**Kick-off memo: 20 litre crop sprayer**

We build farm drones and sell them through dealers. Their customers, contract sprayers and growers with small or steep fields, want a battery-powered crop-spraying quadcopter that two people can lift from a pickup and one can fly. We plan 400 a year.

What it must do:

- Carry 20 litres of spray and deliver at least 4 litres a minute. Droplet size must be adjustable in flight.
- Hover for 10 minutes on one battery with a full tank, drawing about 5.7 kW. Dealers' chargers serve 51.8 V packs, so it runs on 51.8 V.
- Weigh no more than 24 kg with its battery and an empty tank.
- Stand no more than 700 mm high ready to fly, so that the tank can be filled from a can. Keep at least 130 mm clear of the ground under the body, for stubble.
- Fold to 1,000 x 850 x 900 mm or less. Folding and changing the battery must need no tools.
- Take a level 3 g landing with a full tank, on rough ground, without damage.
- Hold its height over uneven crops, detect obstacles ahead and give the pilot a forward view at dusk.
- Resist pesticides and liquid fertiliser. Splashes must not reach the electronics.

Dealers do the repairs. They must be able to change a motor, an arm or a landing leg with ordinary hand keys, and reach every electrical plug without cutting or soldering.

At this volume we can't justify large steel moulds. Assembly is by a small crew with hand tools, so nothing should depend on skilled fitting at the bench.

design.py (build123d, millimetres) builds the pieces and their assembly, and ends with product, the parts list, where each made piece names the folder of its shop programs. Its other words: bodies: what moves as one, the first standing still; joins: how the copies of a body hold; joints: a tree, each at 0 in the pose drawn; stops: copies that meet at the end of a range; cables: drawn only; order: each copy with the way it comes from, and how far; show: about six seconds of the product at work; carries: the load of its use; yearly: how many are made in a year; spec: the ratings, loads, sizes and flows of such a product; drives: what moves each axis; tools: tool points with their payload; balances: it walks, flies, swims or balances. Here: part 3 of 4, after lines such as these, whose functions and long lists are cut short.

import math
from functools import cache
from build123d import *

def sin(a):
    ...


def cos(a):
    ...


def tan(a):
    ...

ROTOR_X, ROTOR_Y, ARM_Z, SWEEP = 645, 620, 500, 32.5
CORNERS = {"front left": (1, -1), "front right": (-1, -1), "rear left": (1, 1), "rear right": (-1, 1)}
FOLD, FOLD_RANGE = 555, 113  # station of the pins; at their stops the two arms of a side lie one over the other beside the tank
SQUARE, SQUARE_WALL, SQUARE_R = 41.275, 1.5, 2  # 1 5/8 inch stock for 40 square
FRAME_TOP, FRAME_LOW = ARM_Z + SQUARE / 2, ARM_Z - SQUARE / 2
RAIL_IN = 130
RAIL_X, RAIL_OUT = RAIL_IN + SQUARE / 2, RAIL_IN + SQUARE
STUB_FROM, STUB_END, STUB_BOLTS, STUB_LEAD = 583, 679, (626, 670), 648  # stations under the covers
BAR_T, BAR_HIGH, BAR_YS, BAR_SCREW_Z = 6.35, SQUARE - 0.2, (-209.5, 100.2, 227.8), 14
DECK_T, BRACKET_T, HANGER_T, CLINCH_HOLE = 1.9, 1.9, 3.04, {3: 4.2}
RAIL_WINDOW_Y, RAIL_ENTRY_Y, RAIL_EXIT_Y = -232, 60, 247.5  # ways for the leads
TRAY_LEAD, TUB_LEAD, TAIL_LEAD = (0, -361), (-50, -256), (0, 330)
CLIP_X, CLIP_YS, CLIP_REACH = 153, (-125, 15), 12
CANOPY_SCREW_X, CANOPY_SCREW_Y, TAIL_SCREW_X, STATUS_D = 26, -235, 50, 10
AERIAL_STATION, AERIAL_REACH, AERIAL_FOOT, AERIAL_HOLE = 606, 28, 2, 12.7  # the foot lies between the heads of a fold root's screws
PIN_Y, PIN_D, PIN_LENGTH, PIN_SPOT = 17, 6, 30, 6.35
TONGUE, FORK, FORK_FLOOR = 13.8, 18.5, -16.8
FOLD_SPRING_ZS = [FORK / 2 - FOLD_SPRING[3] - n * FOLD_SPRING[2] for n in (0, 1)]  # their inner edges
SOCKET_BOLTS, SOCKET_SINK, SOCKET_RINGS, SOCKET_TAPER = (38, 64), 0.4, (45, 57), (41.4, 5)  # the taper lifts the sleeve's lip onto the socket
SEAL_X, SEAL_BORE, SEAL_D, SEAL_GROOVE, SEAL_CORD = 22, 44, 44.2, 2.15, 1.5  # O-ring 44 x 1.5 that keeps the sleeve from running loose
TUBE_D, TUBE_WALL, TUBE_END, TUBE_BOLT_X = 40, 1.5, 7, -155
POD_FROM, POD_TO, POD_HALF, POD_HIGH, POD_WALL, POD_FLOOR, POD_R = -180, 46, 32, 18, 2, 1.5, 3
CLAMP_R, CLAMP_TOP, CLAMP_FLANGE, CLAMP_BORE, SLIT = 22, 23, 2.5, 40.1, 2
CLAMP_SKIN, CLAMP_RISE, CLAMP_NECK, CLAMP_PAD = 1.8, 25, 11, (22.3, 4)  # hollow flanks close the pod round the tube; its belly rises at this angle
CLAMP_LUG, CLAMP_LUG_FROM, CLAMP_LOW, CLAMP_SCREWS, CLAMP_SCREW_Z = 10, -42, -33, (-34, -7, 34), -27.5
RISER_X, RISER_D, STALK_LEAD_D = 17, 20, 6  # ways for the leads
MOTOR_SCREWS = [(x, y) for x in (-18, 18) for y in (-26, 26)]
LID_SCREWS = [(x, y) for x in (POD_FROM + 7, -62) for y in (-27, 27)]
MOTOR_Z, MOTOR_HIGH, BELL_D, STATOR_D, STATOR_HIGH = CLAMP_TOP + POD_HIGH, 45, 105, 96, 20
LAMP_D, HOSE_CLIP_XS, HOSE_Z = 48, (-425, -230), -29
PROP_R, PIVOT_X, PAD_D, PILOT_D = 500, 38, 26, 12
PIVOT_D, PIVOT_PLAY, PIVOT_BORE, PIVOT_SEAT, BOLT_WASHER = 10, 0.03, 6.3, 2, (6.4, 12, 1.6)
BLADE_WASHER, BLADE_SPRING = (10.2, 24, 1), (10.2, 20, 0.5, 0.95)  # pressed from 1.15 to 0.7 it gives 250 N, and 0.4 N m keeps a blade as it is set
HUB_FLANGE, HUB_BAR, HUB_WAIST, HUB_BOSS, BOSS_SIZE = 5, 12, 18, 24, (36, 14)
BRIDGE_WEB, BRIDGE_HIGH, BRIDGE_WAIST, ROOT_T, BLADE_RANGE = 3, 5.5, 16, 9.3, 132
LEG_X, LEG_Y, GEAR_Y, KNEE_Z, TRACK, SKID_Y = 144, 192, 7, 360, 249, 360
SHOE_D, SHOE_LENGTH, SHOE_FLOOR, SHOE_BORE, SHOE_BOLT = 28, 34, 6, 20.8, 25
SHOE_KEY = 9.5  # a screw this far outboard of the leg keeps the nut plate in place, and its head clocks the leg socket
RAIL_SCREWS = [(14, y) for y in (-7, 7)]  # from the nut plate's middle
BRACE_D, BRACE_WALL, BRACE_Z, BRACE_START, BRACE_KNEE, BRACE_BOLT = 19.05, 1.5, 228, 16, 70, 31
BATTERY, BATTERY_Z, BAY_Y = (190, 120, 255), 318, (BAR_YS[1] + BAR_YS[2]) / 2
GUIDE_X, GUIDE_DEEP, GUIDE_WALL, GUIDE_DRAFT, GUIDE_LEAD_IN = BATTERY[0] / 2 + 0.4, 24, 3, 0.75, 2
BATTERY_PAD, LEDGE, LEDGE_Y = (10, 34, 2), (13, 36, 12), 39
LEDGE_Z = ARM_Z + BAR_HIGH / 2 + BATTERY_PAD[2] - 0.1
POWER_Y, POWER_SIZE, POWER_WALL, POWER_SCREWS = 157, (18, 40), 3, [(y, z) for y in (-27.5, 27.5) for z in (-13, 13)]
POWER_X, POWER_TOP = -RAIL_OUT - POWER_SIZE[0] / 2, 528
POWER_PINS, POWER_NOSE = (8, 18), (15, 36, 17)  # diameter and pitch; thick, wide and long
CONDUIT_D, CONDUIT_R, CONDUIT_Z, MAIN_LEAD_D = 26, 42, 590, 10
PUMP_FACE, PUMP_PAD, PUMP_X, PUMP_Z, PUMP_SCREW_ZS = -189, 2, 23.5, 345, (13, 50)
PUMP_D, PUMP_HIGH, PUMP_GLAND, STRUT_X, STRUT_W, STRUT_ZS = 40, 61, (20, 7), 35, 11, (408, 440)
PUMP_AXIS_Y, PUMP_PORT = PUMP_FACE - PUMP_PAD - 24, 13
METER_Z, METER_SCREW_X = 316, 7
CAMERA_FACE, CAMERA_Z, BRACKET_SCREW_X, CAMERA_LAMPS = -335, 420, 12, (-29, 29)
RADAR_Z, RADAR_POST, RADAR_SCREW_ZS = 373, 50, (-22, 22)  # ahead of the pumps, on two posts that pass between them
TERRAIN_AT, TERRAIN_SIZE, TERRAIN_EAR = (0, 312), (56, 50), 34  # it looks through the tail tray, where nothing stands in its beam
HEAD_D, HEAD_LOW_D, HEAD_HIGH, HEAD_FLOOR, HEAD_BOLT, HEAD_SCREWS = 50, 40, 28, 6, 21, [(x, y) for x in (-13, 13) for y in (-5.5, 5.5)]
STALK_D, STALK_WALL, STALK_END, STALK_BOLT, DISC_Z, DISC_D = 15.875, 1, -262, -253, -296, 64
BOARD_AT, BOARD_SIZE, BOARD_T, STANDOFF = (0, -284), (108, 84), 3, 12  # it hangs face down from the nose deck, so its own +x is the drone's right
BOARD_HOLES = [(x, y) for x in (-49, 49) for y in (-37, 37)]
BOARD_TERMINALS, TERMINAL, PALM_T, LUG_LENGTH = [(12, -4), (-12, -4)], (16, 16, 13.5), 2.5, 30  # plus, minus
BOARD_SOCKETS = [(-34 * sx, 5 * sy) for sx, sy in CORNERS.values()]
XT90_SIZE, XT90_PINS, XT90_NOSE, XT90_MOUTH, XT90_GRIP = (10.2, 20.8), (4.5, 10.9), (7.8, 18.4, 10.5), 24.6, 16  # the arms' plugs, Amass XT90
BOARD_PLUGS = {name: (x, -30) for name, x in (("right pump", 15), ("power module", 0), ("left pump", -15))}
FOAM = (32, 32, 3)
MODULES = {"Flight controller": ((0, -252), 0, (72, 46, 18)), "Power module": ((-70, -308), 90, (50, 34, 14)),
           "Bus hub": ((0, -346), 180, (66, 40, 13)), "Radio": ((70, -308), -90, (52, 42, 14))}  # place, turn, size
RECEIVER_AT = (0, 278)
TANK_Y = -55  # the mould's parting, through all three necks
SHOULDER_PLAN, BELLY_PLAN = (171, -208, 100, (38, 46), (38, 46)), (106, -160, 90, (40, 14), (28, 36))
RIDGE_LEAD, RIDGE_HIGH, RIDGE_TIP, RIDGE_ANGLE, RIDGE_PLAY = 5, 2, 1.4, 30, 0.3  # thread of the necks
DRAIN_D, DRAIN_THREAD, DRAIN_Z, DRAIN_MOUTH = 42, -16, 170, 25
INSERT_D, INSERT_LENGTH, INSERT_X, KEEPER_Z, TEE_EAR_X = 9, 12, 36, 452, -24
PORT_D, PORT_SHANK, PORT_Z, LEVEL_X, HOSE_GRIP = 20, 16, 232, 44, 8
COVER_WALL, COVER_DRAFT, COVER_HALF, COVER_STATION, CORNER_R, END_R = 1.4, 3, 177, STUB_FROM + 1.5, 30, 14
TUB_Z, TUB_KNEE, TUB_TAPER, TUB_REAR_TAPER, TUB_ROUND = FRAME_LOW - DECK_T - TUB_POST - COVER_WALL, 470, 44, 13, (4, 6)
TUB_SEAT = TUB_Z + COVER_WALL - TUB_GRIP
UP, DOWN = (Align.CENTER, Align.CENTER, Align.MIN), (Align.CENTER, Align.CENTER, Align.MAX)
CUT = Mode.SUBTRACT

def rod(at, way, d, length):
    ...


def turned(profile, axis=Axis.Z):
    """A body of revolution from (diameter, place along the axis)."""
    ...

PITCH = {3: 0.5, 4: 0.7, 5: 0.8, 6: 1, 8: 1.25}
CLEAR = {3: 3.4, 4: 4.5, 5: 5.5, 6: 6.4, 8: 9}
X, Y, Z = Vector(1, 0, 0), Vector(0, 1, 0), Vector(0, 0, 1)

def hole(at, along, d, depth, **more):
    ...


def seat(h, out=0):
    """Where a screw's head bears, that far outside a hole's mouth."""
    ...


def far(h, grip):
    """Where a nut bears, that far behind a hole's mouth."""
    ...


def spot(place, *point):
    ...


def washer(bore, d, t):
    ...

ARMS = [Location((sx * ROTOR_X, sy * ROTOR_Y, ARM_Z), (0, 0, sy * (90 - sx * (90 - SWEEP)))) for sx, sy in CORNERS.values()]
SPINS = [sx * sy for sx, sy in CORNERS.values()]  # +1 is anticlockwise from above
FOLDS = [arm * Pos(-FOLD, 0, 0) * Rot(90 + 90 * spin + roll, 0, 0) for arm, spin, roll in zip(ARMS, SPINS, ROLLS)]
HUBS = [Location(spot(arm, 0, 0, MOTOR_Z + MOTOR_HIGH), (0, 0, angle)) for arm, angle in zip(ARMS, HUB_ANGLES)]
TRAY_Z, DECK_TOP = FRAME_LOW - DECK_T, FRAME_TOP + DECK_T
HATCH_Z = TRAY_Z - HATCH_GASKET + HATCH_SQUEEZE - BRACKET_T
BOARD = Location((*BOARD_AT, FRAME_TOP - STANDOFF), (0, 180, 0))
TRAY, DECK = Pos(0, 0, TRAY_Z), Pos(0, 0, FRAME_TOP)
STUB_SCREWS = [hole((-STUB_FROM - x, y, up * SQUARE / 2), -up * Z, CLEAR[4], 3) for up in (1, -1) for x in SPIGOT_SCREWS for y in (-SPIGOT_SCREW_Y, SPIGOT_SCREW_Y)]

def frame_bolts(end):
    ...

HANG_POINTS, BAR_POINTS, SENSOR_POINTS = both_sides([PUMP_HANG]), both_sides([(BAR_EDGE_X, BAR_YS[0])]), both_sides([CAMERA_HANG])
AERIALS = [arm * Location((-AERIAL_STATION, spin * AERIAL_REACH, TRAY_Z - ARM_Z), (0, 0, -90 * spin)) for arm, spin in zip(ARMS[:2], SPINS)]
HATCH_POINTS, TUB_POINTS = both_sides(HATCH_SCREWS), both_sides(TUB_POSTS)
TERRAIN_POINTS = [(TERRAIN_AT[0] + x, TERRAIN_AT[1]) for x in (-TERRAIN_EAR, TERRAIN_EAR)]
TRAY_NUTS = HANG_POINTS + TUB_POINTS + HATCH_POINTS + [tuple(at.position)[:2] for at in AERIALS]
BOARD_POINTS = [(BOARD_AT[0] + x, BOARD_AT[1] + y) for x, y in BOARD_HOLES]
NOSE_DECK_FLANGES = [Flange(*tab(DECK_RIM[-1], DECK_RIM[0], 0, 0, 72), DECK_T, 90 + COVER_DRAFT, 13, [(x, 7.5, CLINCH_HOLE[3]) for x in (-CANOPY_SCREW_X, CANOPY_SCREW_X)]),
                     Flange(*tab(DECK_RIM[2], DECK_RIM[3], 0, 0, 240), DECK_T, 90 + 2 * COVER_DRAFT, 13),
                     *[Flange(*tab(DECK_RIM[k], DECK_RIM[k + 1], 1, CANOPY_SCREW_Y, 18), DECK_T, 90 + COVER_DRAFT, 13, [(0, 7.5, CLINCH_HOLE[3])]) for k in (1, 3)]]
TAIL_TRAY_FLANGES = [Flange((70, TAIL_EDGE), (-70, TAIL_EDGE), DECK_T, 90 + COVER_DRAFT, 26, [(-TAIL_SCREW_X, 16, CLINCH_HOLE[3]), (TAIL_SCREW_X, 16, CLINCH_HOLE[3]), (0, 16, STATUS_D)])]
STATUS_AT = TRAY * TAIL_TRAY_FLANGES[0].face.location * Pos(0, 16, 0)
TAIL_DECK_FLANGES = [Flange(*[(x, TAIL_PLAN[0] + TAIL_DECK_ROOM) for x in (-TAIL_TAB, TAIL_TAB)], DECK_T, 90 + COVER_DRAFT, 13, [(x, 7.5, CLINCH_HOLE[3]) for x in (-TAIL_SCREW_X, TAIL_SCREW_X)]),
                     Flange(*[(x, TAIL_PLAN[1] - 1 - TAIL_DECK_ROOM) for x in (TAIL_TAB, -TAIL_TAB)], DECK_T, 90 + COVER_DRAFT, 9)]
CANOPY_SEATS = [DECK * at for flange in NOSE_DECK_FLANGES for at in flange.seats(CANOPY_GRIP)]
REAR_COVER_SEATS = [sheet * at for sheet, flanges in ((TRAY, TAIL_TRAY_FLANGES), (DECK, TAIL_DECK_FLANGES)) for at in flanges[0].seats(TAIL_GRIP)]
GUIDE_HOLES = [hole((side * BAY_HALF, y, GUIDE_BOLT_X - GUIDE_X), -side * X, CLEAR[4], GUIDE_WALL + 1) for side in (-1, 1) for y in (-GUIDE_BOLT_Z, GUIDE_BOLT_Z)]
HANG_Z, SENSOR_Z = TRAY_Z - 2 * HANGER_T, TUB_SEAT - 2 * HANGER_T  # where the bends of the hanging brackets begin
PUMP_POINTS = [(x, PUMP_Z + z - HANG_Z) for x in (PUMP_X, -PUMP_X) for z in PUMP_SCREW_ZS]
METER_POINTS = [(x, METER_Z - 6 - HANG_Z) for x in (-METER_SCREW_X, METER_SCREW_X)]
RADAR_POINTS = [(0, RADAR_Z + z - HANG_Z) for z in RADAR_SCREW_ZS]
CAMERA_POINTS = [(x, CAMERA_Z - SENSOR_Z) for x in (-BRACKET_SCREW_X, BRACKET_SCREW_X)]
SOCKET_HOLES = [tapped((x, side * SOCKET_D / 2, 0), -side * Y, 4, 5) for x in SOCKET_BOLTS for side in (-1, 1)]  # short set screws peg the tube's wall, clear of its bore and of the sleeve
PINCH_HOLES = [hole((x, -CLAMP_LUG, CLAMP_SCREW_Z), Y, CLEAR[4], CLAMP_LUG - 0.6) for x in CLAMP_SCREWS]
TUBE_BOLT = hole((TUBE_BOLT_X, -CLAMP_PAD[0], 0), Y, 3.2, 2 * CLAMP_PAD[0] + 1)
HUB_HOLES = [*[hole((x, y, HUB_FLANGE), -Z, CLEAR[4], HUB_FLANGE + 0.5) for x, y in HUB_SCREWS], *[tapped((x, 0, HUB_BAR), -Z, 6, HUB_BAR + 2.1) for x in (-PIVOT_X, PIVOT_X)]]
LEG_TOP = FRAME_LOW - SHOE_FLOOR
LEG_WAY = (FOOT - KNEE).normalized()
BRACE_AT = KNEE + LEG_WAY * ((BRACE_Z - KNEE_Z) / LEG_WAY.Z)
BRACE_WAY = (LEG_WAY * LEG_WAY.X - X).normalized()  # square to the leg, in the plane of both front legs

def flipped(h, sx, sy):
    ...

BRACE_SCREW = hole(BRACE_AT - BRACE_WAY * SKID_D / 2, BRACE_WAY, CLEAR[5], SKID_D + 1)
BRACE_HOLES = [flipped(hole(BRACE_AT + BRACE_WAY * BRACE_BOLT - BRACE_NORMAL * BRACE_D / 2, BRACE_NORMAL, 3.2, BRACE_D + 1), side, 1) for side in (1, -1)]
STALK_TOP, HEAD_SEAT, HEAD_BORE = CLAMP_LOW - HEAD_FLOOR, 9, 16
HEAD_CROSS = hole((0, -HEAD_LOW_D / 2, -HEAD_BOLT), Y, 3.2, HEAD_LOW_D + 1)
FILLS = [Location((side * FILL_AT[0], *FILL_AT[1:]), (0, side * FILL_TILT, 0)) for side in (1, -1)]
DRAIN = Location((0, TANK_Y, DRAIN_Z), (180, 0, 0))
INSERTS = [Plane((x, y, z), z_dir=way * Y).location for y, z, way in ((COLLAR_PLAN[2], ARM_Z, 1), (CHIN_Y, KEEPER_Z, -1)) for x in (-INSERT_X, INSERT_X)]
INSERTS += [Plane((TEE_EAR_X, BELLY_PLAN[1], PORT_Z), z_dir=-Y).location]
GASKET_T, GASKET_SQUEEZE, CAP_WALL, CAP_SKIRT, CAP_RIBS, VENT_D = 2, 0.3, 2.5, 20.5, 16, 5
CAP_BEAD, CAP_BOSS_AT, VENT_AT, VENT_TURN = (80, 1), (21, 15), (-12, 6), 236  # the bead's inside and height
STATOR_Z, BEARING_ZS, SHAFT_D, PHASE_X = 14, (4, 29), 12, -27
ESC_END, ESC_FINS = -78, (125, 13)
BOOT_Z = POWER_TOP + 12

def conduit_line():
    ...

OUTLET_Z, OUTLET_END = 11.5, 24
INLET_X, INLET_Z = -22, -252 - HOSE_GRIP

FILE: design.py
def make_status_lamp():
    with BuildPart() as lamp:
        add(turned([(0, 0), (STATUS_D, 0), (STATUS_D, -DECK_T), (15, -DECK_T), (15, -10), (0, -10)]))
    return lamp.part


def make_aerial():
    """Its foot lies under the nose tray, z = 0, on a screw of its own."""
    with BuildPart() as aerial:
        with BuildSketch():
            with Locations((AERIAL_REACH / 2, 0)):
                SlotCenterToCenter(AERIAL_REACH, 10)
            Circle(CLEAR[3] / 2, mode=CUT)
        extrude(amount=-AERIAL_FOOT)
        add(Pos(AERIAL_REACH, 0, 0) * turned([(0, -AERIAL_FOOT), (10, -AERIAL_FOOT), (10, -24), (7.5, -28), (6.5, -88), (4, -90), (0, -90)]))
    return aerial.part


# ---------------------------------------------------------------- standard parts
@cache
def screw(standard, m, length):
    head, high, key = {"ISO4762": {3: (5.5, 3, 2.5), 4: (7, 4, 3), 6: (10, 6, 5), 8: (13, 8, 6)}, "ISO7380": {3: (5.7, 1.65, 2), 4: (7.6, 2.2, 2.5), 5: (9.5, 2.75, 3), 8: (14, 4.4, 5)},
                       "ISO10642": {5: (11.2, 0, 3)}, "ISO4026": {4: (4, 0, 2)}}[standard][m]
    top = {"ISO4762": [(m, 0), (head, 0), (head, 0.9 * high), (0.9 * head, high)], "ISO7380": [(m, 0), (head, 0), (head, 0.15 * high), (0.8 * head, 0.62 * high), (0.48 * head, high)],
           "ISO10642": [(m, (m - head) / 2), (head, 0)], "ISO4026": [(m, 0)]}[standard]
    with BuildPart() as part:
        add(turned([(0, -length), (0.78 * m, -length), (m, 0.12 * m - length), *top, (0, high)]))
        with BuildSketch(Plane.XY.offset(high)):
            RegularPolygon(key / 2, 6, major_radius=False)
        extrude(amount=-0.55 * key, mode=CUT)
    return part.part


@cache
def lock_nut(m):
    flats, body, high = {3: (5.5, 2.4, 4), 4: (7, 3.2, 5)}[m]
    with BuildPart() as nut:
        with BuildSketch():
            RegularPolygon(flats / 2, 6, major_radius=False)
        extrude(amount=body)
        Cylinder(0.47 * flats, high, align=UP)
        Cylinder(m / 2, high, align=UP, mode=CUT)
    return nut.part


@cache
def clinch_nut(m):
    d, high = {3: (6.3, 1.5)}[m]
    with BuildPart() as nut:
        add(turned([(m, -0.9), (CLINCH_HOLE[m], -0.9), (CLINCH_HOLE[m], 0), (d, 0), (d, high), (m, high)]))
    return nut.part


def standard(name):
    kind, size = name.split(" M")
    sizes = [int(n) for n in size.split("x")]
    return lock_nut(*sizes) if kind == "ISO10511" else clinch_nut(*sizes) if kind == "CLINCH" else screw(kind, *sizes)


def revolved(profile):
    with BuildPart() as part:
        add(turned(profile))
    return part.part


def make_rivet_nut():
    return revolved([(3.7, 0.8), (8, 0.8), (8, 0), (4.9, 0), (4.9, -8.2), (3, -8.2), (3, -4.5), (3.7, -4.5)])


def make_tank_insert():
    return revolved([(5, 0), (INSERT_D, 0), (INSERT_D, -INSERT_LENGTH), (0, -INSERT_LENGTH), (0, 1 - INSERT_LENGTH), (5, 1 - INSERT_LENGTH)])


def make_fold_pin():
    return revolved([(0, 0), (PIN_D - 1.2, 0), (PIN_D, 0.6), (PIN_D, PIN_LENGTH - 0.6), (PIN_D - 1.2, PIN_LENGTH), (0, PIN_LENGTH)])


def grommet(hole_d, bore, flange, panel, lip=None):
    lip = lip or flange
    return revolved([(bore, 2), (flange - 2, 2), (flange, 0), (hole_d, 0), (hole_d, -panel), (lip, -panel), (lip - 2, -panel - 2), (bore, -panel - 2)])


def make_lead_bush():
    return revolved([(RISER_D - 2, 1), (RISER_D + 3, 1), (RISER_D + 3, 0), (RISER_D - 0.1, 0), (RISER_D - 0.1, -4.4), (RISER_D - 2, -4.4)])

def make_sleeve_seal():
    with BuildPart() as ring:
        Torus((SEAL_BORE + SEAL_CORD) / 2, SEAL_CORD / 2)
    return ring.part


def disc_spring(bore, d, t, high):
    """Drawn a little into the washer that it presses; its inner edge lies on z = 0."""
    return revolved([(bore, 0), (d, t - high), (d, -high), (bore, -t)])


def make_frame_bolt():
    with BuildPart() as bolt:
        add([Pos(0, 0, 0.8) * screw("ISO4762", 4, 55), rod((0, 0, 0), Z, 10, 0.8)])
    return bolt.part


def flange_nut(m):
    with BuildPart() as nut:
        add([Pos(0, 0, 1) * lock_nut(m), washer(m, 2 * m + 2, 1)])
    return nut.part


def hexagon_post(length):
    """It stands on z = 0, with an M3 stud below and a tapped hole above."""
    with BuildPart() as post:
        with BuildSketch():
            RegularPolygon(HEXAGON_STANDOFF_AF / 2, 6, major_radius=False, rotation=30)
        extrude(amount=length)
        add(turned([(0, 0), (3, 0), (3, -5.6), (2.3, -6), (0, -6)]))
        add(rod((0, 0, length), -Z, 3, 9), mode=CUT)
    return post.part


def make_tub_screw():
    with BuildPart() as bolt:
        add([Pos(0, 0, 0.7) * screw("ISO7380", 3, 8), rod((0, 0, 0), Z, 8, 0.7)])
    return bolt.part


def make_front_tank_keeper():
    with BuildPart() as bolt:
        add(turned([(0, -9.5), (4, -9.5), (5, -9), (5, -2.4), (3.86, -2.4), (3.86, 0), (6, 0), (6, 16), (10, 16), (10, 20.1), (9.2, 20.5), (0, 20.5)]))
        with BuildSketch(Plane.XY.offset(20.5)):
            RegularPolygon(1.5, 6, major_radius=False)
        extrude(amount=-2.4, mode=CUT)
    return bolt.part


HEXAGON_STANDOFF_M = 3  # thread, major diameter
HEXAGON_STANDOFF_L = STANDOFF  # length
HEXAGON_STANDOFF_AF = 5.5  # width across flats
HEXAGON_STANDOFF_DEPTH = STANDOFF / 2  # thread depth from each end; half of L where it runs right through


def make_hexagon_standoff_standoff():
    up = (Align.CENTER, Align.CENTER, Align.MIN)
    with BuildPart() as standoff:
        Cylinder(0.59 * HEXAGON_STANDOFF_AF, HEXAGON_STANDOFF_L, align=up)
        chamfer(standoff.edges().filter_by(GeomType.CIRCLE), 0.08 * HEXAGON_STANDOFF_AF)  # turned ends, which cut the hexagon's corners
        with BuildSketch():
            RegularPolygon(HEXAGON_STANDOFF_AF / 2, 6, major_radius=False, rotation=30)
        extrude(amount=HEXAGON_STANDOFF_L, mode=Mode.INTERSECT)
        with Locations((0, 0, 0), (0, 0, HEXAGON_STANDOFF_L - HEXAGON_STANDOFF_DEPTH)):
            Cylinder(HEXAGON_STANDOFF_M / 2, HEXAGON_STANDOFF_DEPTH, align=up, mode=Mode.SUBTRACT)  # threads, at their major diameter
    return standoff.part


# ---------------------------------------------------------------- where every copy sits
def on(frames, *places):
    return [frame * place for frame in frames for place in places]


def facing(at, way):
    return Plane(at, z_dir=way).location


def upright(y, z, x=0):
    return Pos(x, y, z) * Plane.XZ.location


OVER, SIDES = Rot(180, 0, 0), (1, -1)
BOLTS = frame_bolts(-1) + frame_bolts(1)
LEGS = [(side, GEAR_Y + y) for side in SIDES for y in (-LEG_Y, LEG_Y)]
LEG_BOLTS = [hole((side * (LEG_X + SHOE_D / 2), y, FRAME_LOW - SHOE_BOLT), -side * X, 4, 0) for side, y in LEGS]
GEAR = Pos(0, GEAR_Y, 0)
GUIDES = [Plane((side * GUIDE_X, BAY_Y, ARM_Z), x_dir=side * Y, z_dir=side * X).location for side in SIDES]
MOTORS, HEADS = on(ARMS, Pos(0, 0, MOTOR_Z)), on(ARMS[2:], Pos(0, 0, CLAMP_LOW))
PIVOTS = on(HUBS, Pos(PIVOT_X, 0, HUB_BAR), Location((-PIVOT_X, 0, HUB_BAR), (0, 0, 180)))
BLADES = on(PIVOTS, Pos(0, 0, BLADE_WASHER[2] + ROOT_T / 2))
BRIDGE_TOPS = on(PIVOTS, Pos(0, 0, HUB_BOSS - HUB_BAR + BRIDGE_HIGH))
TERMINALS = [BOARD * Pos(x, y, BOARD_T + TERMINAL[2]) for x, y in BOARD_TERMINALS]
ARM_SOCKETS = [BOARD * Plane((x, y + end * XT90_MOUTH, BOARD_T + XT90_SIZE[0] / 2), x_dir=Z, z_dir=end * Y).location for (x, y), (side, end) in zip(BOARD_SOCKETS, CORNERS.values())]
RADAR, TEE = Pos(0, PUMP_FACE - RADAR_POST, RADAR_Z), Pos(0, BELLY_PLAN[1], PORT_Z)
PUMPS = [Pos(side * PUMP_X, PUMP_AXIS_Y, PUMP_Z) for side in SIDES]
METER = Pos(0, PUMP_AXIS_Y - PUMP_PORT, METER_Z)
RAIL_CLIPS = [Location((side * CLIP_X, y, FRAME_LOW - 0.8), (0, 0, 90 - 90 * side)) for side in SIDES for y in CLIP_YS]
PADS = [Location((*at, DECK_TOP), (0, 0, turn)) for at, turn, size in MODULES.values()] + [Pos(*RECEIVER_AT, DECK_TOP)]
MOTOR_FIXED, MOTOR_MOVING = ("Motor base", "Motor stator", "Motor winding", "Motor bearing"), ("Motor bell", "Motor ring", "Motor magnets", "Motor shaft")

AT = {
    "Nose tray": [TRAY], "Tail tray": [TRAY], "Nose deck": [DECK], "Tail deck": [DECK],
    "Left rail": [Pos(RAIL_X, 0, ARM_Z)], "Right rail": [Pos(-RAIL_X, 0, ARM_Z)],
    "Arm stub": ARMS,
    "Bulkhead": [upright(BAR_YS[0] + BAR_T / 2, ARM_Z)],
    "Cross bar": [upright(BAR_YS[1] - BAR_T / 2, ARM_Z) * Rot(0, 180, 0), upright(BAR_YS[2] + BAR_T / 2, ARM_Z)],
    "Cross bar screw": [facing((side * RAIL_OUT, y, ARM_Z + z), side * X) for side in SIDES for y in BAR_YS for z in (-BAR_SCREW_Z, BAR_SCREW_Z)],
    "Rail spacer": [*[facing((side * (RAIL_OUT - SQUARE_WALL), y, ARM_Z + z), -side * X) for side in SIDES for y in BAR_YS for z in (-BAR_SCREW_Z, BAR_SCREW_Z)],
                    *[facing((-RAIL_IN - SQUARE_WALL, POWER_Y + y, ARM_Z + z), -X) for y, z in POWER_SCREWS]],
    "Crush sleeve": [Pos(x, y, TRAY_Z) for x, y in BOLTS],
    "Frame bolt": [Pos(x, y, DECK_TOP) for x, y in BOLTS],
    "Frame nut": [Pos(x, y, TRAY_Z) * OVER for x, y in BOLTS],
    "Aerial": AERIALS, "Aerial screw": on(AERIALS, Pos(0, 0, -AERIAL_FOOT) * OVER),
    "Tray clinch nut": [Pos(x, y, FRAME_LOW) for x, y in TRAY_NUTS],
    "Board hatch": [Pos(0, 0, HATCH_Z)], "Hatch gasket": [Pos(0, 0, HATCH_Z + BRACKET_T)],
    "Hatch screw": [Pos(x, y, HATCH_Z) * OVER for x, y in HATCH_POINTS],
    "Canopy clinch nut": [DECK * at * OVER for flange in NOSE_DECK_FLANGES for at in flange.seats(-DECK_T)],
    "Tail clinch nut": [sheet * at * OVER for sheet, flanges in ((TRAY, TAIL_TRAY_FLANGES), (DECK, TAIL_DECK_FLANGES)) for at in flanges[0].seats(-DECK_T)],
    "Large grommet": [*[facing((side * RAIL_IN, RAIL_WINDOW_Y, ARM_Z), -side * X) for side in SIDES], Pos(-RAIL_X, RAIL_ENTRY_Y, FRAME_LOW) * OVER, Pos(*TRAY_LEAD, TRAY_Z) * OVER,
                      Pos(*TAIL_LEAD, DECK_TOP), Pos(*TUB_LEAD, TUB_Z) * OVER],
    "Rail grommet": [facing((side * RAIL_IN, RAIL_EXIT_Y, ARM_Z), -side * X) for side in SIDES],
    "Stub grommet": [ARMS[k] * facing((-STUB_LEAD, way * SPINS[k] * SQUARE / 2, 0), way * SPINS[k] * Y) for k, way in ((0, 1), (1, 1), (2, -1), (3, -1), (2, 1))],
    "Nut plate": [Location((side * RAIL_X, y, FRAME_LOW + SQUARE_WALL), (0, 0, 90 - 90 * side)) for side, y in LEGS],
    "Nut plate screw": [Pos(side * (LEG_X + SHOE_KEY), y, FRAME_LOW) * OVER for side, y in LEGS],
    "Rail screw": [Pos(side * (RAIL_X + x), leg + y, FRAME_LOW) * OVER for side, leg in LEGS for x, y in RAIL_SCREWS],
    "Leg socket": [Location((side * LEG_X, y, FRAME_LOW), (0, 0, 90 - 90 * side)) * OVER for side, y in LEGS],
    "Leg socket screw": [Pos(side * LEG_X, y, LEG_TOP) * OVER for side, y in LEGS],
    "Skid": [GEAR, GEAR * Rot(0, 0, 180)],
    "Leg bolt": [seat(h) for h in LEG_BOLTS], "Leg nut": [far(h, SHOE_D) for h in LEG_BOLTS],
    "Brace": [GEAR],
    "Brace end": [GEAR * Plane(*[(side * v.X, v.Y, v.Z) for v in (BRACE_AT, LEG_WAY, BRACE_WAY)]).location for side in SIDES],
    "Brace screw": [GEAR * seat(flipped(BRACE_SCREW, side, 1)) for side in SIDES],
    "Brace bolt": [GEAR * seat(h) for h in BRACE_HOLES], "Brace nut": [GEAR * far(h, BRACE_D) for h in BRACE_HOLES],
    "Battery guide": GUIDES, "Guide bolt": on(GUIDES, *[seat(h, BAR_T) for h in GUIDE_HOLES]), "Guide nut": on(GUIDES, *[far(h, GUIDE_WALL - 0.1) for h in GUIDE_HOLES]),
    "Battery": [Pos(0, BAY_Y, BATTERY_Z)],
    "Battery pad": [Pos(side * (GUIDE_X + GUIDE_LEAD_IN + BATTERY_PAD[0] / 2), BAY_Y + y, LEDGE_Z - BATTERY_PAD[2]) for side in SIDES for y in (-LEDGE_Y, LEDGE_Y)],
    "Battery lead": [Pos(POWER_X, POWER_Y, BOOT_Z)], "Battery plug": [Pos(POWER_X, POWER_Y, POWER_TOP)],
    "Power socket": [Pos(POWER_X, POWER_Y, ARM_Z)], "Socket boot": [Pos(POWER_X, POWER_Y, ARM_Z)], "Socket bracket": [Pos(-RAIL_OUT, POWER_Y, ARM_Z)],
    "Socket bracket bolt": [facing((-RAIL_OUT - POWER_WALL, POWER_Y + y, ARM_Z + z), -X) for y, z in POWER_SCREWS],
    "Socket bracket nut": [facing((-RAIL_IN, POWER_Y + y, ARM_Z + z), X) for y, z in POWER_SCREWS],
    "Left fold root": FOLDS[::2], "Right fold root": FOLDS[1::2], "Fold socket": FOLDS, "Lock sleeve": FOLDS,
    "Stub screw": on(ARMS, *[seat(h, DECK_T) for h in STUB_SCREWS]),
    "Fold pin": on(FOLDS, Pos(0, PIN_Y, -PIN_LENGTH / 2)),
    "Fold washer": on(FOLDS, Pos(0, PIN_Y, TONGUE / 2), Pos(0, PIN_Y, -TONGUE / 2) * OVER),
    "Fold spring": on(FOLDS, *[at for z in FOLD_SPRING_ZS for at in (Pos(0, PIN_Y, z) * OVER, Pos(0, PIN_Y, -z))]),
    "Sleeve seal": on(FOLDS, facing((SEAL_X, 0, 0), X)),
    "Socket screw": on(FOLDS, *[seat(h, -SOCKET_SINK) for h in SOCKET_HOLES]),
    "Left arm tube": ARMS[::2], "Right arm tube": ARMS[1::2],
    "Motor clamp": ARMS, "Clamp screw": on(ARMS, *[seat(h) for h in PINCH_HOLES]),
    "Tube bolt": on(ARMS, seat(TUBE_BOLT)), "Tube nut": on(ARMS, far(TUBE_BOLT, 2 * CLAMP_PAD[0])),
    "Controller housing": on(ARMS, Pos(0, 0, CLAMP_TOP)), "Lead bush": on(ARMS, Pos(RISER_X, 0, CLAMP_TOP + POD_FLOOR)), "Motor controller": MOTORS,
    "Controller screw": on(MOTORS, *[Pos(x, y, 2) for x, y in LID_SCREWS]),
    **{name: MOTORS for name in MOTOR_FIXED[:3]}, **{name: on(HUBS, Pos(0, 0, -MOTOR_HIGH)) for name in MOTOR_MOVING},
    "Motor bearing": on(MOTORS, *[Pos(0, 0, z) for z in BEARING_ZS]),
    "Motor screw": on(ARMS, *[Pos(x, y, CLAMP_TOP - CLAMP_FLANGE) * OVER for x, y in MOTOR_SCREWS]),
    "Arm lamp": on(ARMS, Pos(POD_TO, 0, 0)), "Lamp lens": on(ARMS, Pos(POD_TO, 0, 0)),
    "Blade hub": HUBS, "Hub screw": on(HUBS, *[seat(h) for h in HUB_HOLES[:4]]), "Blade bridge": on(HUBS, Pos(0, 0, HUB_BOSS)),
    "Blade bush": on(PIVOTS, Pos(0, 0, -PIVOT_SEAT)), "Lower blade washer": PIVOTS, "Upper blade washer": on(BLADES, Pos(0, 0, ROOT_T / 2)),
    "Blade spring": on(PIVOTS, Pos(0, 0, HUB_BOSS - HUB_BAR)), "Blade bolt washer": BRIDGE_TOPS, "Blade bolt": on(BRIDGE_TOPS, Pos(0, 0, BOLT_WASHER[2])),
    "Clockwise blade": [at for k, at in enumerate(BLADES) if SPINS[k // 2] < 0],
    "Anticlockwise blade": [at for k, at in enumerate(BLADES) if SPINS[k // 2] > 0],
    "Stalk bush": HEADS, "Stalk head": HEADS, "Stalk head screw": on(HEADS, *[Pos(x, y, -HEAD_SEAT) * OVER for x, y in HEAD_SCREWS]),
    "Stalk": ARMS[2:], "Stalk bolt": on(HEADS, seat(HEAD_CROSS)), "Stalk nut": on(HEADS, far(HEAD_CROSS, HEAD_LOW_D)),
    "Atomizer": ARMS[2:], "Atomizer disc": ARMS[2:],
    "Atomizer bolt": on(ARMS[2:], facing((0, -16.5, STALK_BOLT), -Y)), "Atomizer nut": on(ARMS[2:], facing((0, 16.5, STALK_BOLT), Y)),
    "Arm hose clip": on(ARMS[2:], *[Pos(x, 0, 0) for x in HOSE_CLIP_XS]),
    "Rail hose clip": RAIL_CLIPS, "Rivet nut": on(RAIL_CLIPS, Pos(0, 0, 0.8) * OVER), "Hose clip screw": on(RAIL_CLIPS, Pos(0, 0, -2.4) * OVER),
    "Tank": [Pos()], "Tank cap": FILLS, "Cap gasket": on(FILLS, Pos(0, 0, -GASKET_SQUEEZE)), "Vent valve": on(FILLS, Location((*VENT_AT, 0), (0, 0, VENT_TURN))),
    "Strainer": [Pos(0, TANK_Y, DRAIN_Z)], "Drain cap": [DRAIN], "Drain gasket": [DRAIN * Pos(0, 0, -GASKET_SQUEEZE)],
    "Port grommet": [facing((LEVEL_X, BELLY_PLAN[1], PORT_Z), -Y)], "Level switch": [Pos(LEVEL_X, BELLY_PLAN[1], PORT_Z)],
    "Tank insert": INSERTS, "Suction tee": [TEE], "Tee screw": on(INSERTS[4:], Pos(0, 0, 3)),
    "Rear tank keeper": on(INSERTS[:2], Pos(0, 0, BAR_T)), "Front tank keeper": INSERTS[2:4],
    "Keeper grommet": [facing((x, PUMP_FACE, KEEPER_Z), -Y) for x in (-INSERT_X, INSERT_X)],
    "Pump bracket": [upright(PUMP_FACE + HANGER_T, HANG_Z)], "Pump pad": [upright(PUMP_FACE, PUMP_Z, side * PUMP_X) for side in SIDES],
    "Pump": PUMPS, "Pump rotor": PUMPS, "Pump screw": [facing((x, PUMP_FACE + HANGER_T, HANG_Z + z), Y) for x, z in PUMP_POINTS],
    "Flow meter": [METER], "Meter screw": [facing((x, PUMP_FACE + HANGER_T, HANG_Z + z), Y) for x, z in METER_POINTS],
    "Obstacle radar": [RADAR], "Radar post": [RADAR * Plane((0, 0, z), x_dir=X, z_dir=Y).location for z in RADAR_SCREW_ZS],
    "Radar screw": [facing((x, PUMP_FACE + HANGER_T, HANG_Z + z), Y) for x, z in RADAR_POINTS],
    "Camera bracket": [upright(CAMERA_FACE, SENSOR_Z) * Rot(0, 180, 0)], "Camera": [Pos(0, CAMERA_FACE, CAMERA_Z)],
    "Camera lamp": [Pos(x, CAMERA_FACE, CAMERA_Z) for x in CAMERA_LAMPS],
    "Camera screw": [facing((x, CAMERA_FACE + HANGER_T, SENSOR_Z + z), Y) for x, z in CAMERA_POINTS],
    "Camera bolt": [Pos(x, y, TUB_SEAT - HANGER_T) * OVER for x, y in SENSOR_POINTS], "Camera nut": [Pos(x, y, TUB_Z + COVER_WALL) for x, y in SENSOR_POINTS],
    "Nose tub": [Pos()], "Tub post": [Pos(x, y, TRAY_Z) * OVER for x, y in TUB_POINTS],
    "Tub screw": [Pos(x, y, z) * OVER for points, z in ((TUB_POINTS, TUB_SEAT), (TERRAIN_POINTS, TRAY_Z)) for x, y in points],  # the last two hold the terrain radar
    "Terrain radar": [Pos(*TERRAIN_AT, FRAME_LOW)],
    "Pump bracket screw": [Pos(x, y, TRAY_Z - HANGER_T) * OVER for x, y in BAR_POINTS],
    "Hanger screw": [Pos(x, y, TRAY_Z - HANGER_T) * OVER for x, y in HANG_POINTS],
    "Distribution board": [BOARD], "Standoff": [Pos(x, y, FRAME_TOP - STANDOFF) for x, y in BOARD_POINTS],
    "Standoff screw": [Pos(x, y, DECK_TOP) for x, y in BOARD_POINTS], "Board screw": [BOARD * Pos(x, y, BOARD_T) for x, y in BOARD_HOLES],
    "Arm socket": ARM_SOCKETS, "Arm plug": ARM_SOCKETS,
    "Main terminal": TERMINALS, "Main lug": TERMINALS, "Terminal screw": on(TERMINALS, Pos(0, 0, PALM_T)), "Terminal boot": TERMINALS,
    "Foam pad": PADS, **{name: [pad * Pos(0, 0, FOAM[2])] for name, pad in zip([*MODULES, "Satellite receiver"], PADS)},
    "Status lamp": [STATUS_AT],
    "Canopy": [Pos()], "Canopy seal": [DECK], "Canopy screw": CANOPY_SEATS, "Rear cover": [Pos()], "Rear cover screw": REAR_COVER_SEATS,
}

STANDARD = {
    "Cross bar screw": "ISO4762 M3x50", "Blade bolt": "ISO4762 M6x30", "Nut plate screw": "ISO4762 M3x10", "Tray clinch nut": "CLINCH M3",
    "Canopy clinch nut": "CLINCH M3", "Tail clinch nut": "CLINCH M3", "Leg socket screw": "ISO4762 M8x16", "Leg bolt": "ISO7380 M4x35",
    "Leg nut": "ISO10511 M4", "Brace screw": "ISO7380 M5x30", "Brace bolt": "ISO7380 M3x25", "Brace nut": "ISO10511 M3",
    "Guide bolt": "ISO7380 M4x16", "Socket bracket bolt": "ISO4762 M3x50", "Socket bracket nut": "ISO10511 M3",
    "Stub screw": "ISO4762 M4x10", "Socket screw": "ISO4026 M4x4", "Clamp screw": "ISO4762 M4x20", "Tube bolt": "ISO4762 M3x50",
    "Tube nut": "ISO10511 M3", "Controller screw": "ISO4762 M3x8", "Motor screw": "ISO4762 M4x30", "Hub screw": "ISO4762 M4x12",
    "Stalk head screw": "ISO4762 M4x16", "Stalk bolt": "ISO4762 M3x45", "Stalk nut": "ISO10511 M3", "Atomizer bolt": "ISO4762 M3x40",
    "Atomizer nut": "ISO10511 M3", "Hose clip screw": "ISO4762 M3x12", "Rear tank keeper": "ISO10642 M5x16", "Tee screw": "ISO7380 M5x12",
    "Terminal screw": "ISO7380 M8x12", "Pump screw": "ISO7380 M4x12", "Meter screw": "ISO7380 M3x10", "Radar screw": "ISO7380 M3x10",
    "Camera screw": "ISO7380 M3x10", "Hanger screw": "ISO7380 M3x8", "Standoff screw": "ISO7380 M3x6", "Board screw": "ISO7380 M3x6",
    "Canopy screw": "ISO7380 M3x6", "Rear cover screw": "ISO7380 M3x6", "Hatch screw": "ISO7380 M3x8",
    "Camera bolt": "ISO7380 M3x10", "Pump bracket screw": "ISO7380 M3x10", "Aerial screw": "ISO7380 M3x6",
}


def placed(name, piece=None):
    piece = piece or standard(STANDARD[name])
    return [at * piece for at in AT[name]]


def copies(*names, k=0, of=1):
    """The copies of these pieces, or the k-th of so many equal shares."""
    return [f"{name}-{n + 1}" for name in names for n in range(k * len(AT[name]) // of, (k + 1) * len(AT[name]) // of)]


def way_of(place, local=Z):
    return spot(place, *local) - place.position


ROOTS, TUBES = ([f"{side} {piece}-{n}" for n in (1, 2) for side in ("Left", "Right")] for piece in ("fold root", "arm tube"))


def blade_copy(n):
    return f"{'Anticlockwise' if SPINS[n // 2] > 0 else 'Clockwise'} blade-{sum(SPINS[m // 2] == SPINS[n // 2] for m in range(n + 1))}"


# ---------------------------------------------------------------- leads and hoses
LOOM_Z, MAIN_Z = 512.5, 498  # signal leads cross above the board; the main leads lie low in the rail


def cable(d, finish, *stretches):
    """Through corners, each rounded to over three diameters; a stretch is (body, points)."""
    path = [(body, Vector(p)) for body, points in stretches for p in points]
    ways = [(b - a).normalized() for (_, a), (_, b) in zip(path, path[1:])]
    through = [[*path[0], ways[0]]]
    for (body, p), u, v in zip(path[1:], ways, ways[1:]):
        back = max(3.2 * d * tan(u.get_angle(v) / 2), 2)
        for q, way in ((p - u * back, u), (p + v * back, v)):
            if (q - through[-1][1]).dot(way) > 1:
                through.append([body, q, way])
    through.append([*path[-1], ways[-1]])
    return {"d": d, "finish": finish, "through": [[body, [round(c, 2) for c in p], [round(c, 4) for c in way]] for body, p, way in through]}


def board_plug(name, out=0):
    """The mouth of a fused output, or a point so far in front of it."""
    x, y = BOARD_PLUGS[name]
    return spot(BOARD, x, y - 14 - out, BOARD_T + 2.6)


def port(name, n, out=0):
    """A module's n-th socket, or a point so far in front of it."""
    wide, deep, high = MODULES[name][2]
    return spot(AT[name][0], 8 * n - 4 * (int(wide / 8) - 2), -deep / 2 - 2 - out, 6)


def down_from(name, n, out):
    """From a socket through the deck's window."""
    p = port(name, n, out)
    return [port(name, n), p, Vector(p.X, p.Y, LOOM_Z)]


def along_rail(side, shift, z=5, out=0):
    """Behind the front stub, in at the rail's front window and out at its rear one, at the height out."""
    y, level, x = RAIL_WINDOW_Y - shift, ARM_Z + z, side * (RAIL_X + shift)
    return [(side * 92, y + 10, level), (side * 116, y, level), (x, y, level), (x, 190, level), (side * RAIL_X, RAIL_EXIT_Y - 2, ARM_Z + out)]


def arm_cables(k, name):
    side, arm, body = CORNERS[name][0], ARMS[k], f"{name} arm"
    local = lambda *points: [spot(arm, *p) for p in points]
    out = []
    for n, (d, finish, lane, y) in enumerate(((5, "red rubber", (0, 2.6), 5.2), (5, "black rubber", (0, -2.6), -5.2), (3, "grey rubber", (-3.6 * SPINS[k], 0), 0))):
        if n < 2:
            tail = spot(ARM_SOCKETS[k], 0, (0.5 - n) * XT90_PINS[1], XT90_GRIP)
            shift = (abs(tail.X) - abs(BOARD_SOCKETS[k][0])) / 2
            start = [tail, (tail.X, shift - 351, tail.Z), (side * (60 + shift), shift - 351, ARM_Z + lane[1])] if k < 2 else [tail, (tail.X, -219.5 - shift, tail.Z), *along_rail(side, shift, out=lane[1])]
        else:
            start = down_from("Flight controller", (5, 2, 6, 1)[k], 15)
            start += [(side * 68, -316, LOOM_Z)] if k < 2 else [(side * 24, -222, LOOM_Z), *along_rail(side, 1.6, 9, 7)]
        z = lane[1] or 7
        entry = [(-STUB_LEAD, SPINS[k] * 40, z), (-STUB_LEAD, 0, z)] if k < 2 else [(-STUB_LEAD - 6, -SPINS[k] * 28, z), (-STUB_LEAD - 6, 0, z)]
        start += local(*entry, (-STUB_LEAD + 40, *lane), (-FOLD - 20, *lane))
        phase = (90, 270, 90 + 90 * SPINS[k])[n]  # two loose coils in the tube hold 70 of slack; folding draws out 34
        slack = [(-FOLD + 125 + 11 * m, 14 * cos(phase + 60 * m), 14 * sin(phase + 60 * m)) for m in range(13)]
        out.append(cable(d, finish, ("frame", start), (body, local((-FOLD + 22, *lane), (-FOLD + 100, *lane), *slack, (TUBE_BOLT_X - 40, y, 9), (RISER_X, y, 7), (RISER_X, y, 37),
                                                                  (-12, y, 37), (-40, 3 * y or 10, 35), (ESC_END, 3 * y or 10, 35)))))
    # a stiff braided sleeve keeps the three leads off the knuckle's edges, and pushes them back into the tube as the arm opens
    out.append(cable(13, "black fabric", ("frame", local((-FOLD - 75, 0, 0), (-FOLD - 20, 0, 0))), (body, local((-FOLD + 22, 0, 0), (-FOLD + 90, 0, 0)))))
    for y in (-4.2, 0, 4.2):  # phases, spread to make room for their plugs
        out.append(cable(4, "black rubber", (body, local((ESC_END, 1.7 * y, 29), (-47, 1.7 * y, 29), (PHASE_X, y, 29), (PHASE_X, y, MOTOR_Z + 4.5), (PHASE_X - 10, y, MOTOR_Z + STATOR_Z - 2.5)))))
        out.append(cable(7, "black rubber", (body, local((-75, 1.7 * y, 29), (-49, 1.7 * y, 29)))))  # a plug in its socket, both sleeved
    out.append(cable(2, "grey rubber", (body, local((ESC_END, -13, 31), (-46, -13, 31), (RISER_X - 12, -10, 31), (RISER_X + 6, -2, 31), (RISER_X + 6, -2, 0), (POD_TO - 12, -2, 0)))))
    if k > 1:  # the atomizer's lead, down the stalk
        out.append(cable(3, "black rubber", (body, local((ESC_END, 13, 29), (-46, 13, 29), (-12, 9, 29), (RISER_X - 5, 0, 29), (RISER_X - 5, 0, 8), (0, 0, -10), (0, 0, STALK_TOP - 2), (4, 0, STALK_TOP - 11),
                                                         (4, 0, STALK_END)))))
        clip_z = FRAME_LOW - 6
        hose = [spot(METER, side * (59 - HOSE_GRIP), 0, 0), spot(METER, side * 140, 0, 0), (side * 172, -215, 385), (side * (CLIP_X + CLIP_REACH), GEAR_Y - LEG_Y, clip_z), (side * (CLIP_X + CLIP_REACH), 32, clip_z),
                (side * 168, 120, 432), (side * 174, 240, 420)]  # it hangs slack under the fold
        out.append(cable(8, "clear", ("frame", hose), (body, local((-FOLD + 25, 0, -58), (HOSE_CLIP_XS[0] - 12, 0, HOSE_Z), (HOSE_CLIP_XS[1] + 25, 0, HOSE_Z),
                                                                   (-70, 0, -72), (INLET_X, 0, -125), (INLET_X, 0, INLET_Z)))))
    return out

def body_cables():
    out = []
    for finish, way, terminal in zip(("red rubber", "black rubber"), SIDES, TERMINALS):  # main leads, 25 mm2 in silicone
        y, lane, lug = POWER_Y + way * POWER_PINS[1] / 2, way * 5.1, spot(terminal, 0, LUG_LENGTH, MAIN_LEAD_D / 2)
        x = -RAIL_X - lane
        out.append(cable(MAIN_LEAD_D, finish, ("frame", [
            (POWER_X, y, ARM_Z - 24), (POWER_X, y, 420 - lane), (x, RAIL_ENTRY_Y + 36, 420 - lane), (x, RAIL_ENTRY_Y - 12, ARM_Z), (x, -20, ARM_Z), (x - 6, -140, MAIN_Z),
            (x - 6, RAIL_WINDOW_Y - 9.7 - 0.8 * lane, MAIN_Z), (-84, -226 - lane, MAIN_Z - 2), (lug.X, -224 - lane, lug.Z + 2), lug])))
        line, boot = conduit_line(), Vector(POWER_X, POWER_Y + lane, BOOT_Z)
        out.append(cable(MAIN_LEAD_D, finish, ("frame", [(POWER_X, y, BOOT_Z + 10), *[boot + line @ (m / 17) for m in range(1, 17)]])))
    # each lead under the nose: diameter, its way to the tray's grommet, its level in the tub, and its way on
    gland = PUMP_HIGH + PUMP_GLAND[1] / 2
    in_tub = []
    below = lambda x, y, level, z: [(TUB_LEAD[0] + x, TUB_LEAD[1] + y, h) for h in (level, z)]
    under = [(3, down_from("Radio", 2, 22), 464, [*below(0, -8, 464, CAMERA_Z), (-36, -310, CAMERA_Z), (-36, CAMERA_FACE, CAMERA_Z)]),
             (3, down_from("Bus hub", 0, 19), 467, [*below(5, -4, 467, RADAR_Z + 25), spot(RADAR, -32, -9, 25)]),
             (2.5, down_from("Bus hub", 2, 19), 467, [*below(-6, -2, 467, 425), (-47, -232, 400), (-47, -241, METER_Z + 14), (-47, -241, METER_Z - 18), spot(METER, -15, 0, -18)]),
             (2.5, down_from("Bus hub", 4, 19), 464, [*below(-6, 4, 464, 428), (-47, -182, 400), (-47, -172, 300), (LEVEL_X, -172, 290), (LEVEL_X, -172, PORT_Z + 10)])]
    for n, (side, name) in enumerate(zip(SIDES, ("left pump", "right pump"))):
        past = lambda y: [(-36, y, PUMP_Z + gland), (0, y, PUMP_Z + gland)] * (side > 0)
        under += [(4, [board_plug(name), board_plug(name, 14)], 463, [*below(6 - 5 * n, 2 + 5 * n, 463, PUMP_Z + gland), *past(-233), spot(PUMPS[n], -6, -8, gland)]),
                  (2, down_from("Bus hub", 5 + n, 19), 468, [*below(2 - 4 * n, 1 + 3 * n, 468, PUMP_Z + gland), *past(-229), spot(PUMPS[n], -9, -4, gland)])]
        in_tub += [(2, down_from("Radio", n, 19), 469, [(side * 84, -334, 469), spot(AERIALS[n], AERIAL_REACH - 5, 0, -8)])]
        tee = spot(TEE, side * 8, -8, 18 - HOSE_GRIP)
        out.append(cable(10, "clear", ("frame", [tee, tee + Z * 21, spot(PUMPS[n], 0, PUMP_PORT, -42), spot(PUMPS[n], 0, PUMP_PORT, HOSE_GRIP - 10)])))
        out.append(cable(10, "clear", ("frame", [spot(PUMPS[n], 0, -PUMP_PORT, HOSE_GRIP - 10), spot(METER, side * PUMP_X, 0, 16 - HOSE_GRIP)])))
    under += in_tub
    for n, (d, start, level, end) in enumerate(under):
        x, y = TRAY_LEAD[0] + 8 * cos(360 * n / len(under)), TRAY_LEAD[1] + 8 * sin(360 * n / len(under))
        out.append(cable(d, "black rubber", ("frame", [*start, (x, y, LOOM_Z), (x, y, level), *end])))
    outlet, inlet = spot(DRAIN, 0, OUTLET_END - HOSE_GRIP, OUTLET_Z), spot(TEE, 0, -8, HOSE_GRIP - 18)
    out.append(cable(10, "clear", ("frame", [outlet, (0, inlet.Y, outlet.Z), inlet])))  # under the tank
    for n, name, m in ((0, "Power module", 2), (3, "Bus hub", 3), (7, "Radio", 4)):
        a, b = port("Flight controller", n), port(name, m)
        out.append(cable(3, "grey rubber", ("frame", [a, b] if name == "Bus hub" else [a, (a.X, b.Y, a.Z), b])))
    feed = board_plug("power module", 24)
    out.append(cable(3, "red rubber", ("frame", [*down_from("Power module", 4, 22), (-24, feed.Y, LOOM_Z), feed, board_plug("power module")])))
    puck, (_, y) = Vector(*RECEIVER_AT, DECK_TOP + FOAM[2] + 5), TAIL_LEAD
    out.append(cable(3, "grey rubber", ("frame", [*down_from("Flight controller", 4, 15), (8, -219, LOOM_Z), *along_rail(1, -1.6, 9, -7),
                                                  *[spot(ARMS[2], -STUB_LEAD - 3, across, -7) for across in (-28, 40)], (5, y, ARM_Z), (5, y, puck.Z), puck + Vector(5, 29.5)])))
    radar = spot(AT["Terrain radar"][0], TERRAIN_SIZE[0] / 2, -12, 10.5)
    out.append(cable(3, "black rubber", ("frame", [*down_from("Bus hub", 1, 19), (16, -229, LOOM_Z), *along_rail(1, 4.8, -4, -8),
                                                   *[spot(ARMS[2], -STUB_LEAD + 1, across, -7) for across in (-28, 40)], radar + X * 20, radar])))
    lamp = spot(STATUS_AT, 0, 0, -10)
    out.append(cable(3, "grey rubber", ("frame", [puck + Y * 30, (0, y, puck.Z), (0, y, lamp.Z), lamp])))
    return out


# ---------------------------------------------------------------- order of assembly
def put(names, way, travel, **more):
    return {"put": [names] if isinstance(names, str) else names, "from": [round(c, 5) for c in way], "travel": travel, **more}


def fit(name, travel, k=0, of=1):
    """Copies that go in along their own axes, a step for each direction."""
    ways = {}
    for copy in copies(name, k=k, of=of):
        ways.setdefault(tuple(round(c, 5) + 0 for c in way_of(AT[name][int(copy.rpartition("-")[2]) - 1])), []).append(copy)
    return [put(names, way, travel) for way, names in ways.items()]


def aside(name, steps, way, travel, **more):
    return [{"group": name, "steps": steps}, put("@" + name, way, travel, **more)]


def frame_order():
    steps = [{"put": ["Nose tray-1"]}, *fit("Tray clinch nut", 10), *fit("Large grommet", 10, 3, 6)]
    for k, name in enumerate(("Left rail", "Right rail")):
        front, rear = copies("Nut plate", k=k, of=2)
        steps += aside(name.lower(), [{"put": copies(name)}, put(front, -Y, 140), put(rear, Y, 140), *fit("Nut plate screw", 15, k, 2), *fit("Rail screw", 15, k, 2),
                                      put(copies("Leg socket", k=k, of=2), -Z, 20), *fit("Leg socket screw", 50, k, 2),
                                      *fit("Rivet nut", 15, k, 2), *[step for n in ((0,), (1, 2))[k] for step in fit("Large grommet", 10, n, 6)],
                                      *fit("Rail grommet", 10, k, 2)], Z, 60)
    steps += [*fit("Rail spacer", 45), put("Bulkhead-1", Z, 50)]
    steps += [put(copies("Power socket", "Socket boot"), -X, 20), put("Socket bracket-1", -X, 30), *fit("Socket bracket bolt", 60), *fit("Socket bracket nut", 10)]
    nuts = [{"put": [nut], "path": [way_of(at) * 8, X * math.copysign(30, at.position.X)]} for nut, at in zip(copies("Guide nut"), AT["Guide nut"])]
    steps += aside("battery bay", [{"put": ["Cross bar-1"]}, put(copies("Battery guide"), Y, 30), put("Cross bar-2", Y, 30), *fit("Guide bolt", 20), *nuts,
                                   *fit("Battery pad", 30)], Z, 60) + fit("Cross bar screw", 60)
    for k, name in enumerate(CORNERS):
        steps += aside(f"{name} stub", [{"put": [f"Arm stub-{k + 1}"]}, *[step for n in (k, 4)[:1 + (k == 2)] for step in fit("Stub grommet", 10, n, 5)]], Z, 60)
    steps += aside("tail tray", [{"put": ["Tail tray-1"]}, *fit("Tail clinch nut", 10, 0, 2), put("Status lamp-1", way_of(STATUS_AT, -Z), 15),
                                 *fit("Terrain radar", 40), put(copies("Tub screw")[4:], -Z, 15)], -Z, 40)
    steps += fit("Crush sleeve", 50)
    steps += aside("nose deck", [{"put": ["Nose deck-1"]}, *fit("Canopy clinch nut", 10), put(copies("Standoff"), -Z, 15), *fit("Standoff screw", 15)], Z, 20)
    steps += aside("tail deck", [{"put": ["Tail deck-1"]}, *fit("Tail clinch nut", 10, 1, 2), *fit("Large grommet", 10, 4, 6)], Z, 30)
    steps += [*fit("Frame bolt", 75), *fit("Frame nut", 15), *[put(root, way_of(arm, X), 50) for root, arm in zip(ROOTS, ARMS)], *fit("Stub screw", 15)]
    steps += [put(copies("Aerial"), -Z, 20), *fit("Aerial screw", 15), *fit("Tub post", 15)]
    steps += aside("board", [{"put": ["Distribution board-1"]}, put(copies("Arm socket", "Main terminal"), -Z, 15)], -Z, 60) + fit("Board screw", 45)
    steps += [*fit("Main lug", 30), *fit("Terminal screw", 30), *fit("Terminal boot", 35)]
    steps += [*fit("Foam pad", 10), put(copies(*MODULES, "Satellite receiver"), Z, 20)]
    steps += aside("pump bracket", [{"put": ["Pump bracket-1"]}, *fit("Keeper grommet", 10), put("Flow meter-1", -Y, 60), *fit("Meter screw", 15)], -Z, 40)
    steps += [*fit("Hanger screw", 15), *fit("Pump bracket screw", 15), put(copies("Rail hose clip"), -Z, 15), *fit("Hose clip screw", 20)]
    return steps + [put(copies("Skid"), -Z, 40), *fit("Leg bolt", 40), *fit("Leg nut", 12)]


def brace_order():
    return aside("brace", [{"put": ["Brace-1"]}, *[put(f"Brace end-{n + 1}", way_of(at, -Z), 30) for n, at in enumerate(AT["Brace end"])], *fit("Brace bolt", 30), *fit("Brace nut", 10)],
                 Vector(0, LEG_WAY.Y, LEG_WAY.Z), 60) + fit("Brace screw", 35)


def arm_order(k, name):
    out, mine = way_of(ARMS[k], X), lambda *names: copies(*names, k=k, of=4)
    steps = [{"put": [disc], "path": [way_of(at) * 3, out * 25]} for disc, at in zip(copies("Fold spring"), AT["Fold spring"]) if disc in mine("Fold spring")]  # their cones lead the tongue in
    steps += aside(f"{name} tube", [{"put": mine("Fold socket")}, put(mine("Sleeve seal"), out, 60), put(TUBES[k], out, 60),
                                    *fit("Socket screw", 10, k, 4), *fit("Fold washer", 25, k, 4)], out, 30)
    steps += [put(mine("Fold pin"), way_of(FOLDS[k]) * -SPINS[k], 45), put(mine("Lock sleeve"), out, FOLD + 50)]
    if k > 1:
        steps += [put(clip, out, 30 - x) for clip, x in zip(copies("Arm hose clip", k=k - 2, of=2), HOSE_CLIP_XS)]
    steps += aside(f"{name} pod", [{"put": mine("Motor clamp")}, *fit("Controller housing", 20, k, 4), *fit("Lead bush", 25, k, 4),
                                   *fit("Motor controller", 30, k, 4), *fit("Controller screw", 25, k, 4),
                                   put(mine(*MOTOR_FIXED, *MOTOR_MOVING), Z, 30), *fit("Motor screw", 60, k, 4), put(mine("Arm lamp", "Lamp lens"), out, 20)], out, 70)
    steps += [*fit("Tube bolt", 55, k, 4), *fit("Tube nut", 12, k, 4), *fit("Clamp screw", 25, k, 4)]
    if k > 1:
        n = k - 2
        steps += [put(f"Stalk bush-{n + 1}", -Z, 20), put(f"Stalk head-{n + 1}", -Z, 20), *fit("Stalk head screw", 40, n, 2),
                  put(f"Stalk-{n + 1}", -Z, 30), *fit("Stalk bolt", 50, n, 2), *fit("Stalk nut", 12, n, 2),
                  put(copies("Atomizer", "Atomizer disc", k=n, of=2), -Z, 30), *fit("Atomizer bolt", 45, n, 2), *fit("Atomizer nut", 12, n, 2)]
    return steps


def final_order():
    steps = [{"put": [plug], "path": [way_of(at) * 11, -Z * 12, way_of(at) * -22, -Z * 40]} for plug, at in zip(copies("Arm plug"), ARM_SOCKETS)]  # through the open hatch
    steps += [{"group": "hatch", "steps": [{"put": ["Board hatch-1"]}, *fit("Hatch gasket", 10)]}, {"put": ["@hatch"], "path": [-Z * 25, -Y * 200]}, *fit("Hatch screw", 15)]
    steps += [*fit("Rear cover", 80), *fit("Rear cover screw", 15)]
    steps += aside("tank", [{"put": ["Tank-1"]}, *fit("Tank insert", 15), put("Strainer-1", -Z, 45), *fit("Port grommet", 12), put("Level switch-1", -Y, 62),
                            put("Suction tee-1", -Y, 20), *fit("Tee screw", 15)], Z, 380)
    steps += aside("drain cap", [{"put": ["Drain cap-1"]}, put("Drain gasket-1", Z, 25)], -Z, 25, lead=RIDGE_LEAD, at=DRAIN.position)
    steps += [*fit("Rear tank keeper", 20), *fit("Front tank keeper", 25)]
    camera = [{"put": ["Camera bracket-1"]}, put(copies("Camera", "Camera lamp"), -Y, 20), *fit("Camera screw", 15)]
    steps += aside("tub", [{"put": ["Nose tub-1"]}, *fit("Large grommet", 10, 5, 6),
                           *aside("camera", camera, -Z, 20), *fit("Camera bolt", 15), *fit("Camera nut", 90)], -Z, 90) + [put(copies("Tub screw")[:4], -Z, 15)]
    steps += [put(copies("Pump pad"), -Y, 50), *[put(copies("Pump", "Pump rotor", k=k, of=2), -Y, 50) for k in (0, 1)], *fit("Pump screw", 15),
              *aside("radar", [{"put": ["Obstacle radar-1"]}, *fit("Radar post", 15)], -Y, 60), {"put": copies("Radar screw"), "path": [Y * 14, X * 120]}, *brace_order()]
    for n, fill in enumerate(FILLS, 1):
        up = way_of(fill)
        steps += aside(f"cap {n}", [{"put": [f"Tank cap-{n}"]}, put(f"Cap gasket-{n}", -up, 30), put(f"Vent valve-{n}", up, 15)], up, 35, lead=RIDGE_LEAD, at=fill.position)
    steps += [*fit("Canopy seal", 30), *fit("Canopy", 40), *fit("Canopy screw", 15)]
    for name in ("Blade hub", "Hub screw", "Blade bush", "Lower blade washer", "Clockwise blade", "Anticlockwise blade", "Upper blade washer", "Blade spring", "Blade bridge",
                 "Blade bolt washer", "Blade bolt"):
        steps += fit(name, 35)
    return steps + [put(copies("Battery", "Battery lead", "Battery plug"), Z, 300)]


# ---------------------------------------------------------------- what is made and what is bought
def made(material, finish, *names):
    return {name: {"folder": name.lower().replace(" ", "_"), "material": material, "finish": finish} for name in names}


def bought(what, material, finish, grams, *threads):
    return {"bought": what, "material": material, "finish": finish, "grams": grams, **({"threads": list(threads)} if threads else {})}


def thread(d, start, end, pitch=None, male=False):
    return {"male": male, "d": d, "pitch": pitch or PITCH[d], "from": list(start), "to": list(end)}


BLACK, CASE = "black anodised", "black plastic"
MOTOR = "brushless outrunner motor 9620, 75 KV, 52 V 3600 W, with 5 mm plugs on its phase leads"
PACK = "lithium smart battery 14S 20 Ah 51.8 V with 300 A main fuse, protection board, thermistor, lead and plug"
POWER = "keyed anti-spark power socket, shrouded 8 mm pins, 150 A, 300 A peak"
PUMP = "diaphragm pump with brushless motor and driver, 60 V 35 W, 3.8 l/min, 8 bar"
ATOMIZER = "centrifugal atomizer with brushless motor, driver and check valve, 60 V 60 W"
CAMERA, ARM_LAMP = "FPV camera with two LED lamps, 12 V 6 W", "LED arm lamp 12 V 1 W for a 40 mm socket"
PIECES = {
    **made("aluminium 6061-T6", BLACK, "Left rail", "Right rail", "Arm stub", "Cross bar", "Leg socket", "Skid", "Brace", "Brace end",
           "Bulkhead", "Left fold root", "Right fold root", "Fold socket", "Lock sleeve", "Motor clamp", "Controller housing", "Stalk"),
    **made("aluminium 7075-T6", BLACK, "Blade hub", "Blade bridge"), **made("stainless steel 303", "stainless steel", "Blade bush"),
    **made("aluminium 6061-T6", "aluminium", "Crush sleeve", "Rail spacer", "Nut plate"),
    **made("aluminium 5052-H32", BLACK, "Nose tray", "Nose deck", "Tail tray", "Tail deck", "Board hatch", "Pump bracket", "Camera bracket"),
    **made("ASA", "#f2d100 plastic", "Canopy"), **made("ASA", CASE, "Nose tub", "Rear cover"), **made("HDPE", "white plastic", "Tank"), **made("PP", CASE, "Tank cap"),
    **made("acetal (POM)", CASE, "Stalk head"), **made("PA12", CASE, "Socket bracket"), **made("PA6-GF30", CASE, "Battery guide"), **made("FR4", "green", "Distribution board"),
    **made("rubber FKM", "black rubber", "Cap gasket", "Drain gasket"), **made("rubber EPDM", "black rubber", "Pump pad", "Battery pad", "Hatch gasket"),
    **made("foam", "dark grey foam", "Foam pad", "Canopy seal"),
    **{name: {"bought": what, "finish": "stainless steel"} for name, what in STANDARD.items()},
    "Fold pin": {"bought": "ISO2338 6x30", "finish": "stainless steel"}, "Sleeve seal": {"bought": "ORING 44x1.5"},
    "Frame bolt": bought("socket cap screw M4 x 55 with captive 10 mm washer, A2-70, blackened", "stainless steel", "blackened steel", 6.6, thread(4, (0, 0, -34), (0, 0, -54.2), male=True)),
    **{name: bought(f"flange lock nut M{m} with nylon insert, A2, blackened", "stainless steel", "blackened steel", grams, thread(m, (0, 0, 0), (0, 0, m + 2)))
       for name, m, grams in (("Frame nut", 4, 1.4), ("Guide nut", 4, 1.4), ("Camera nut", 3, 0.8))},
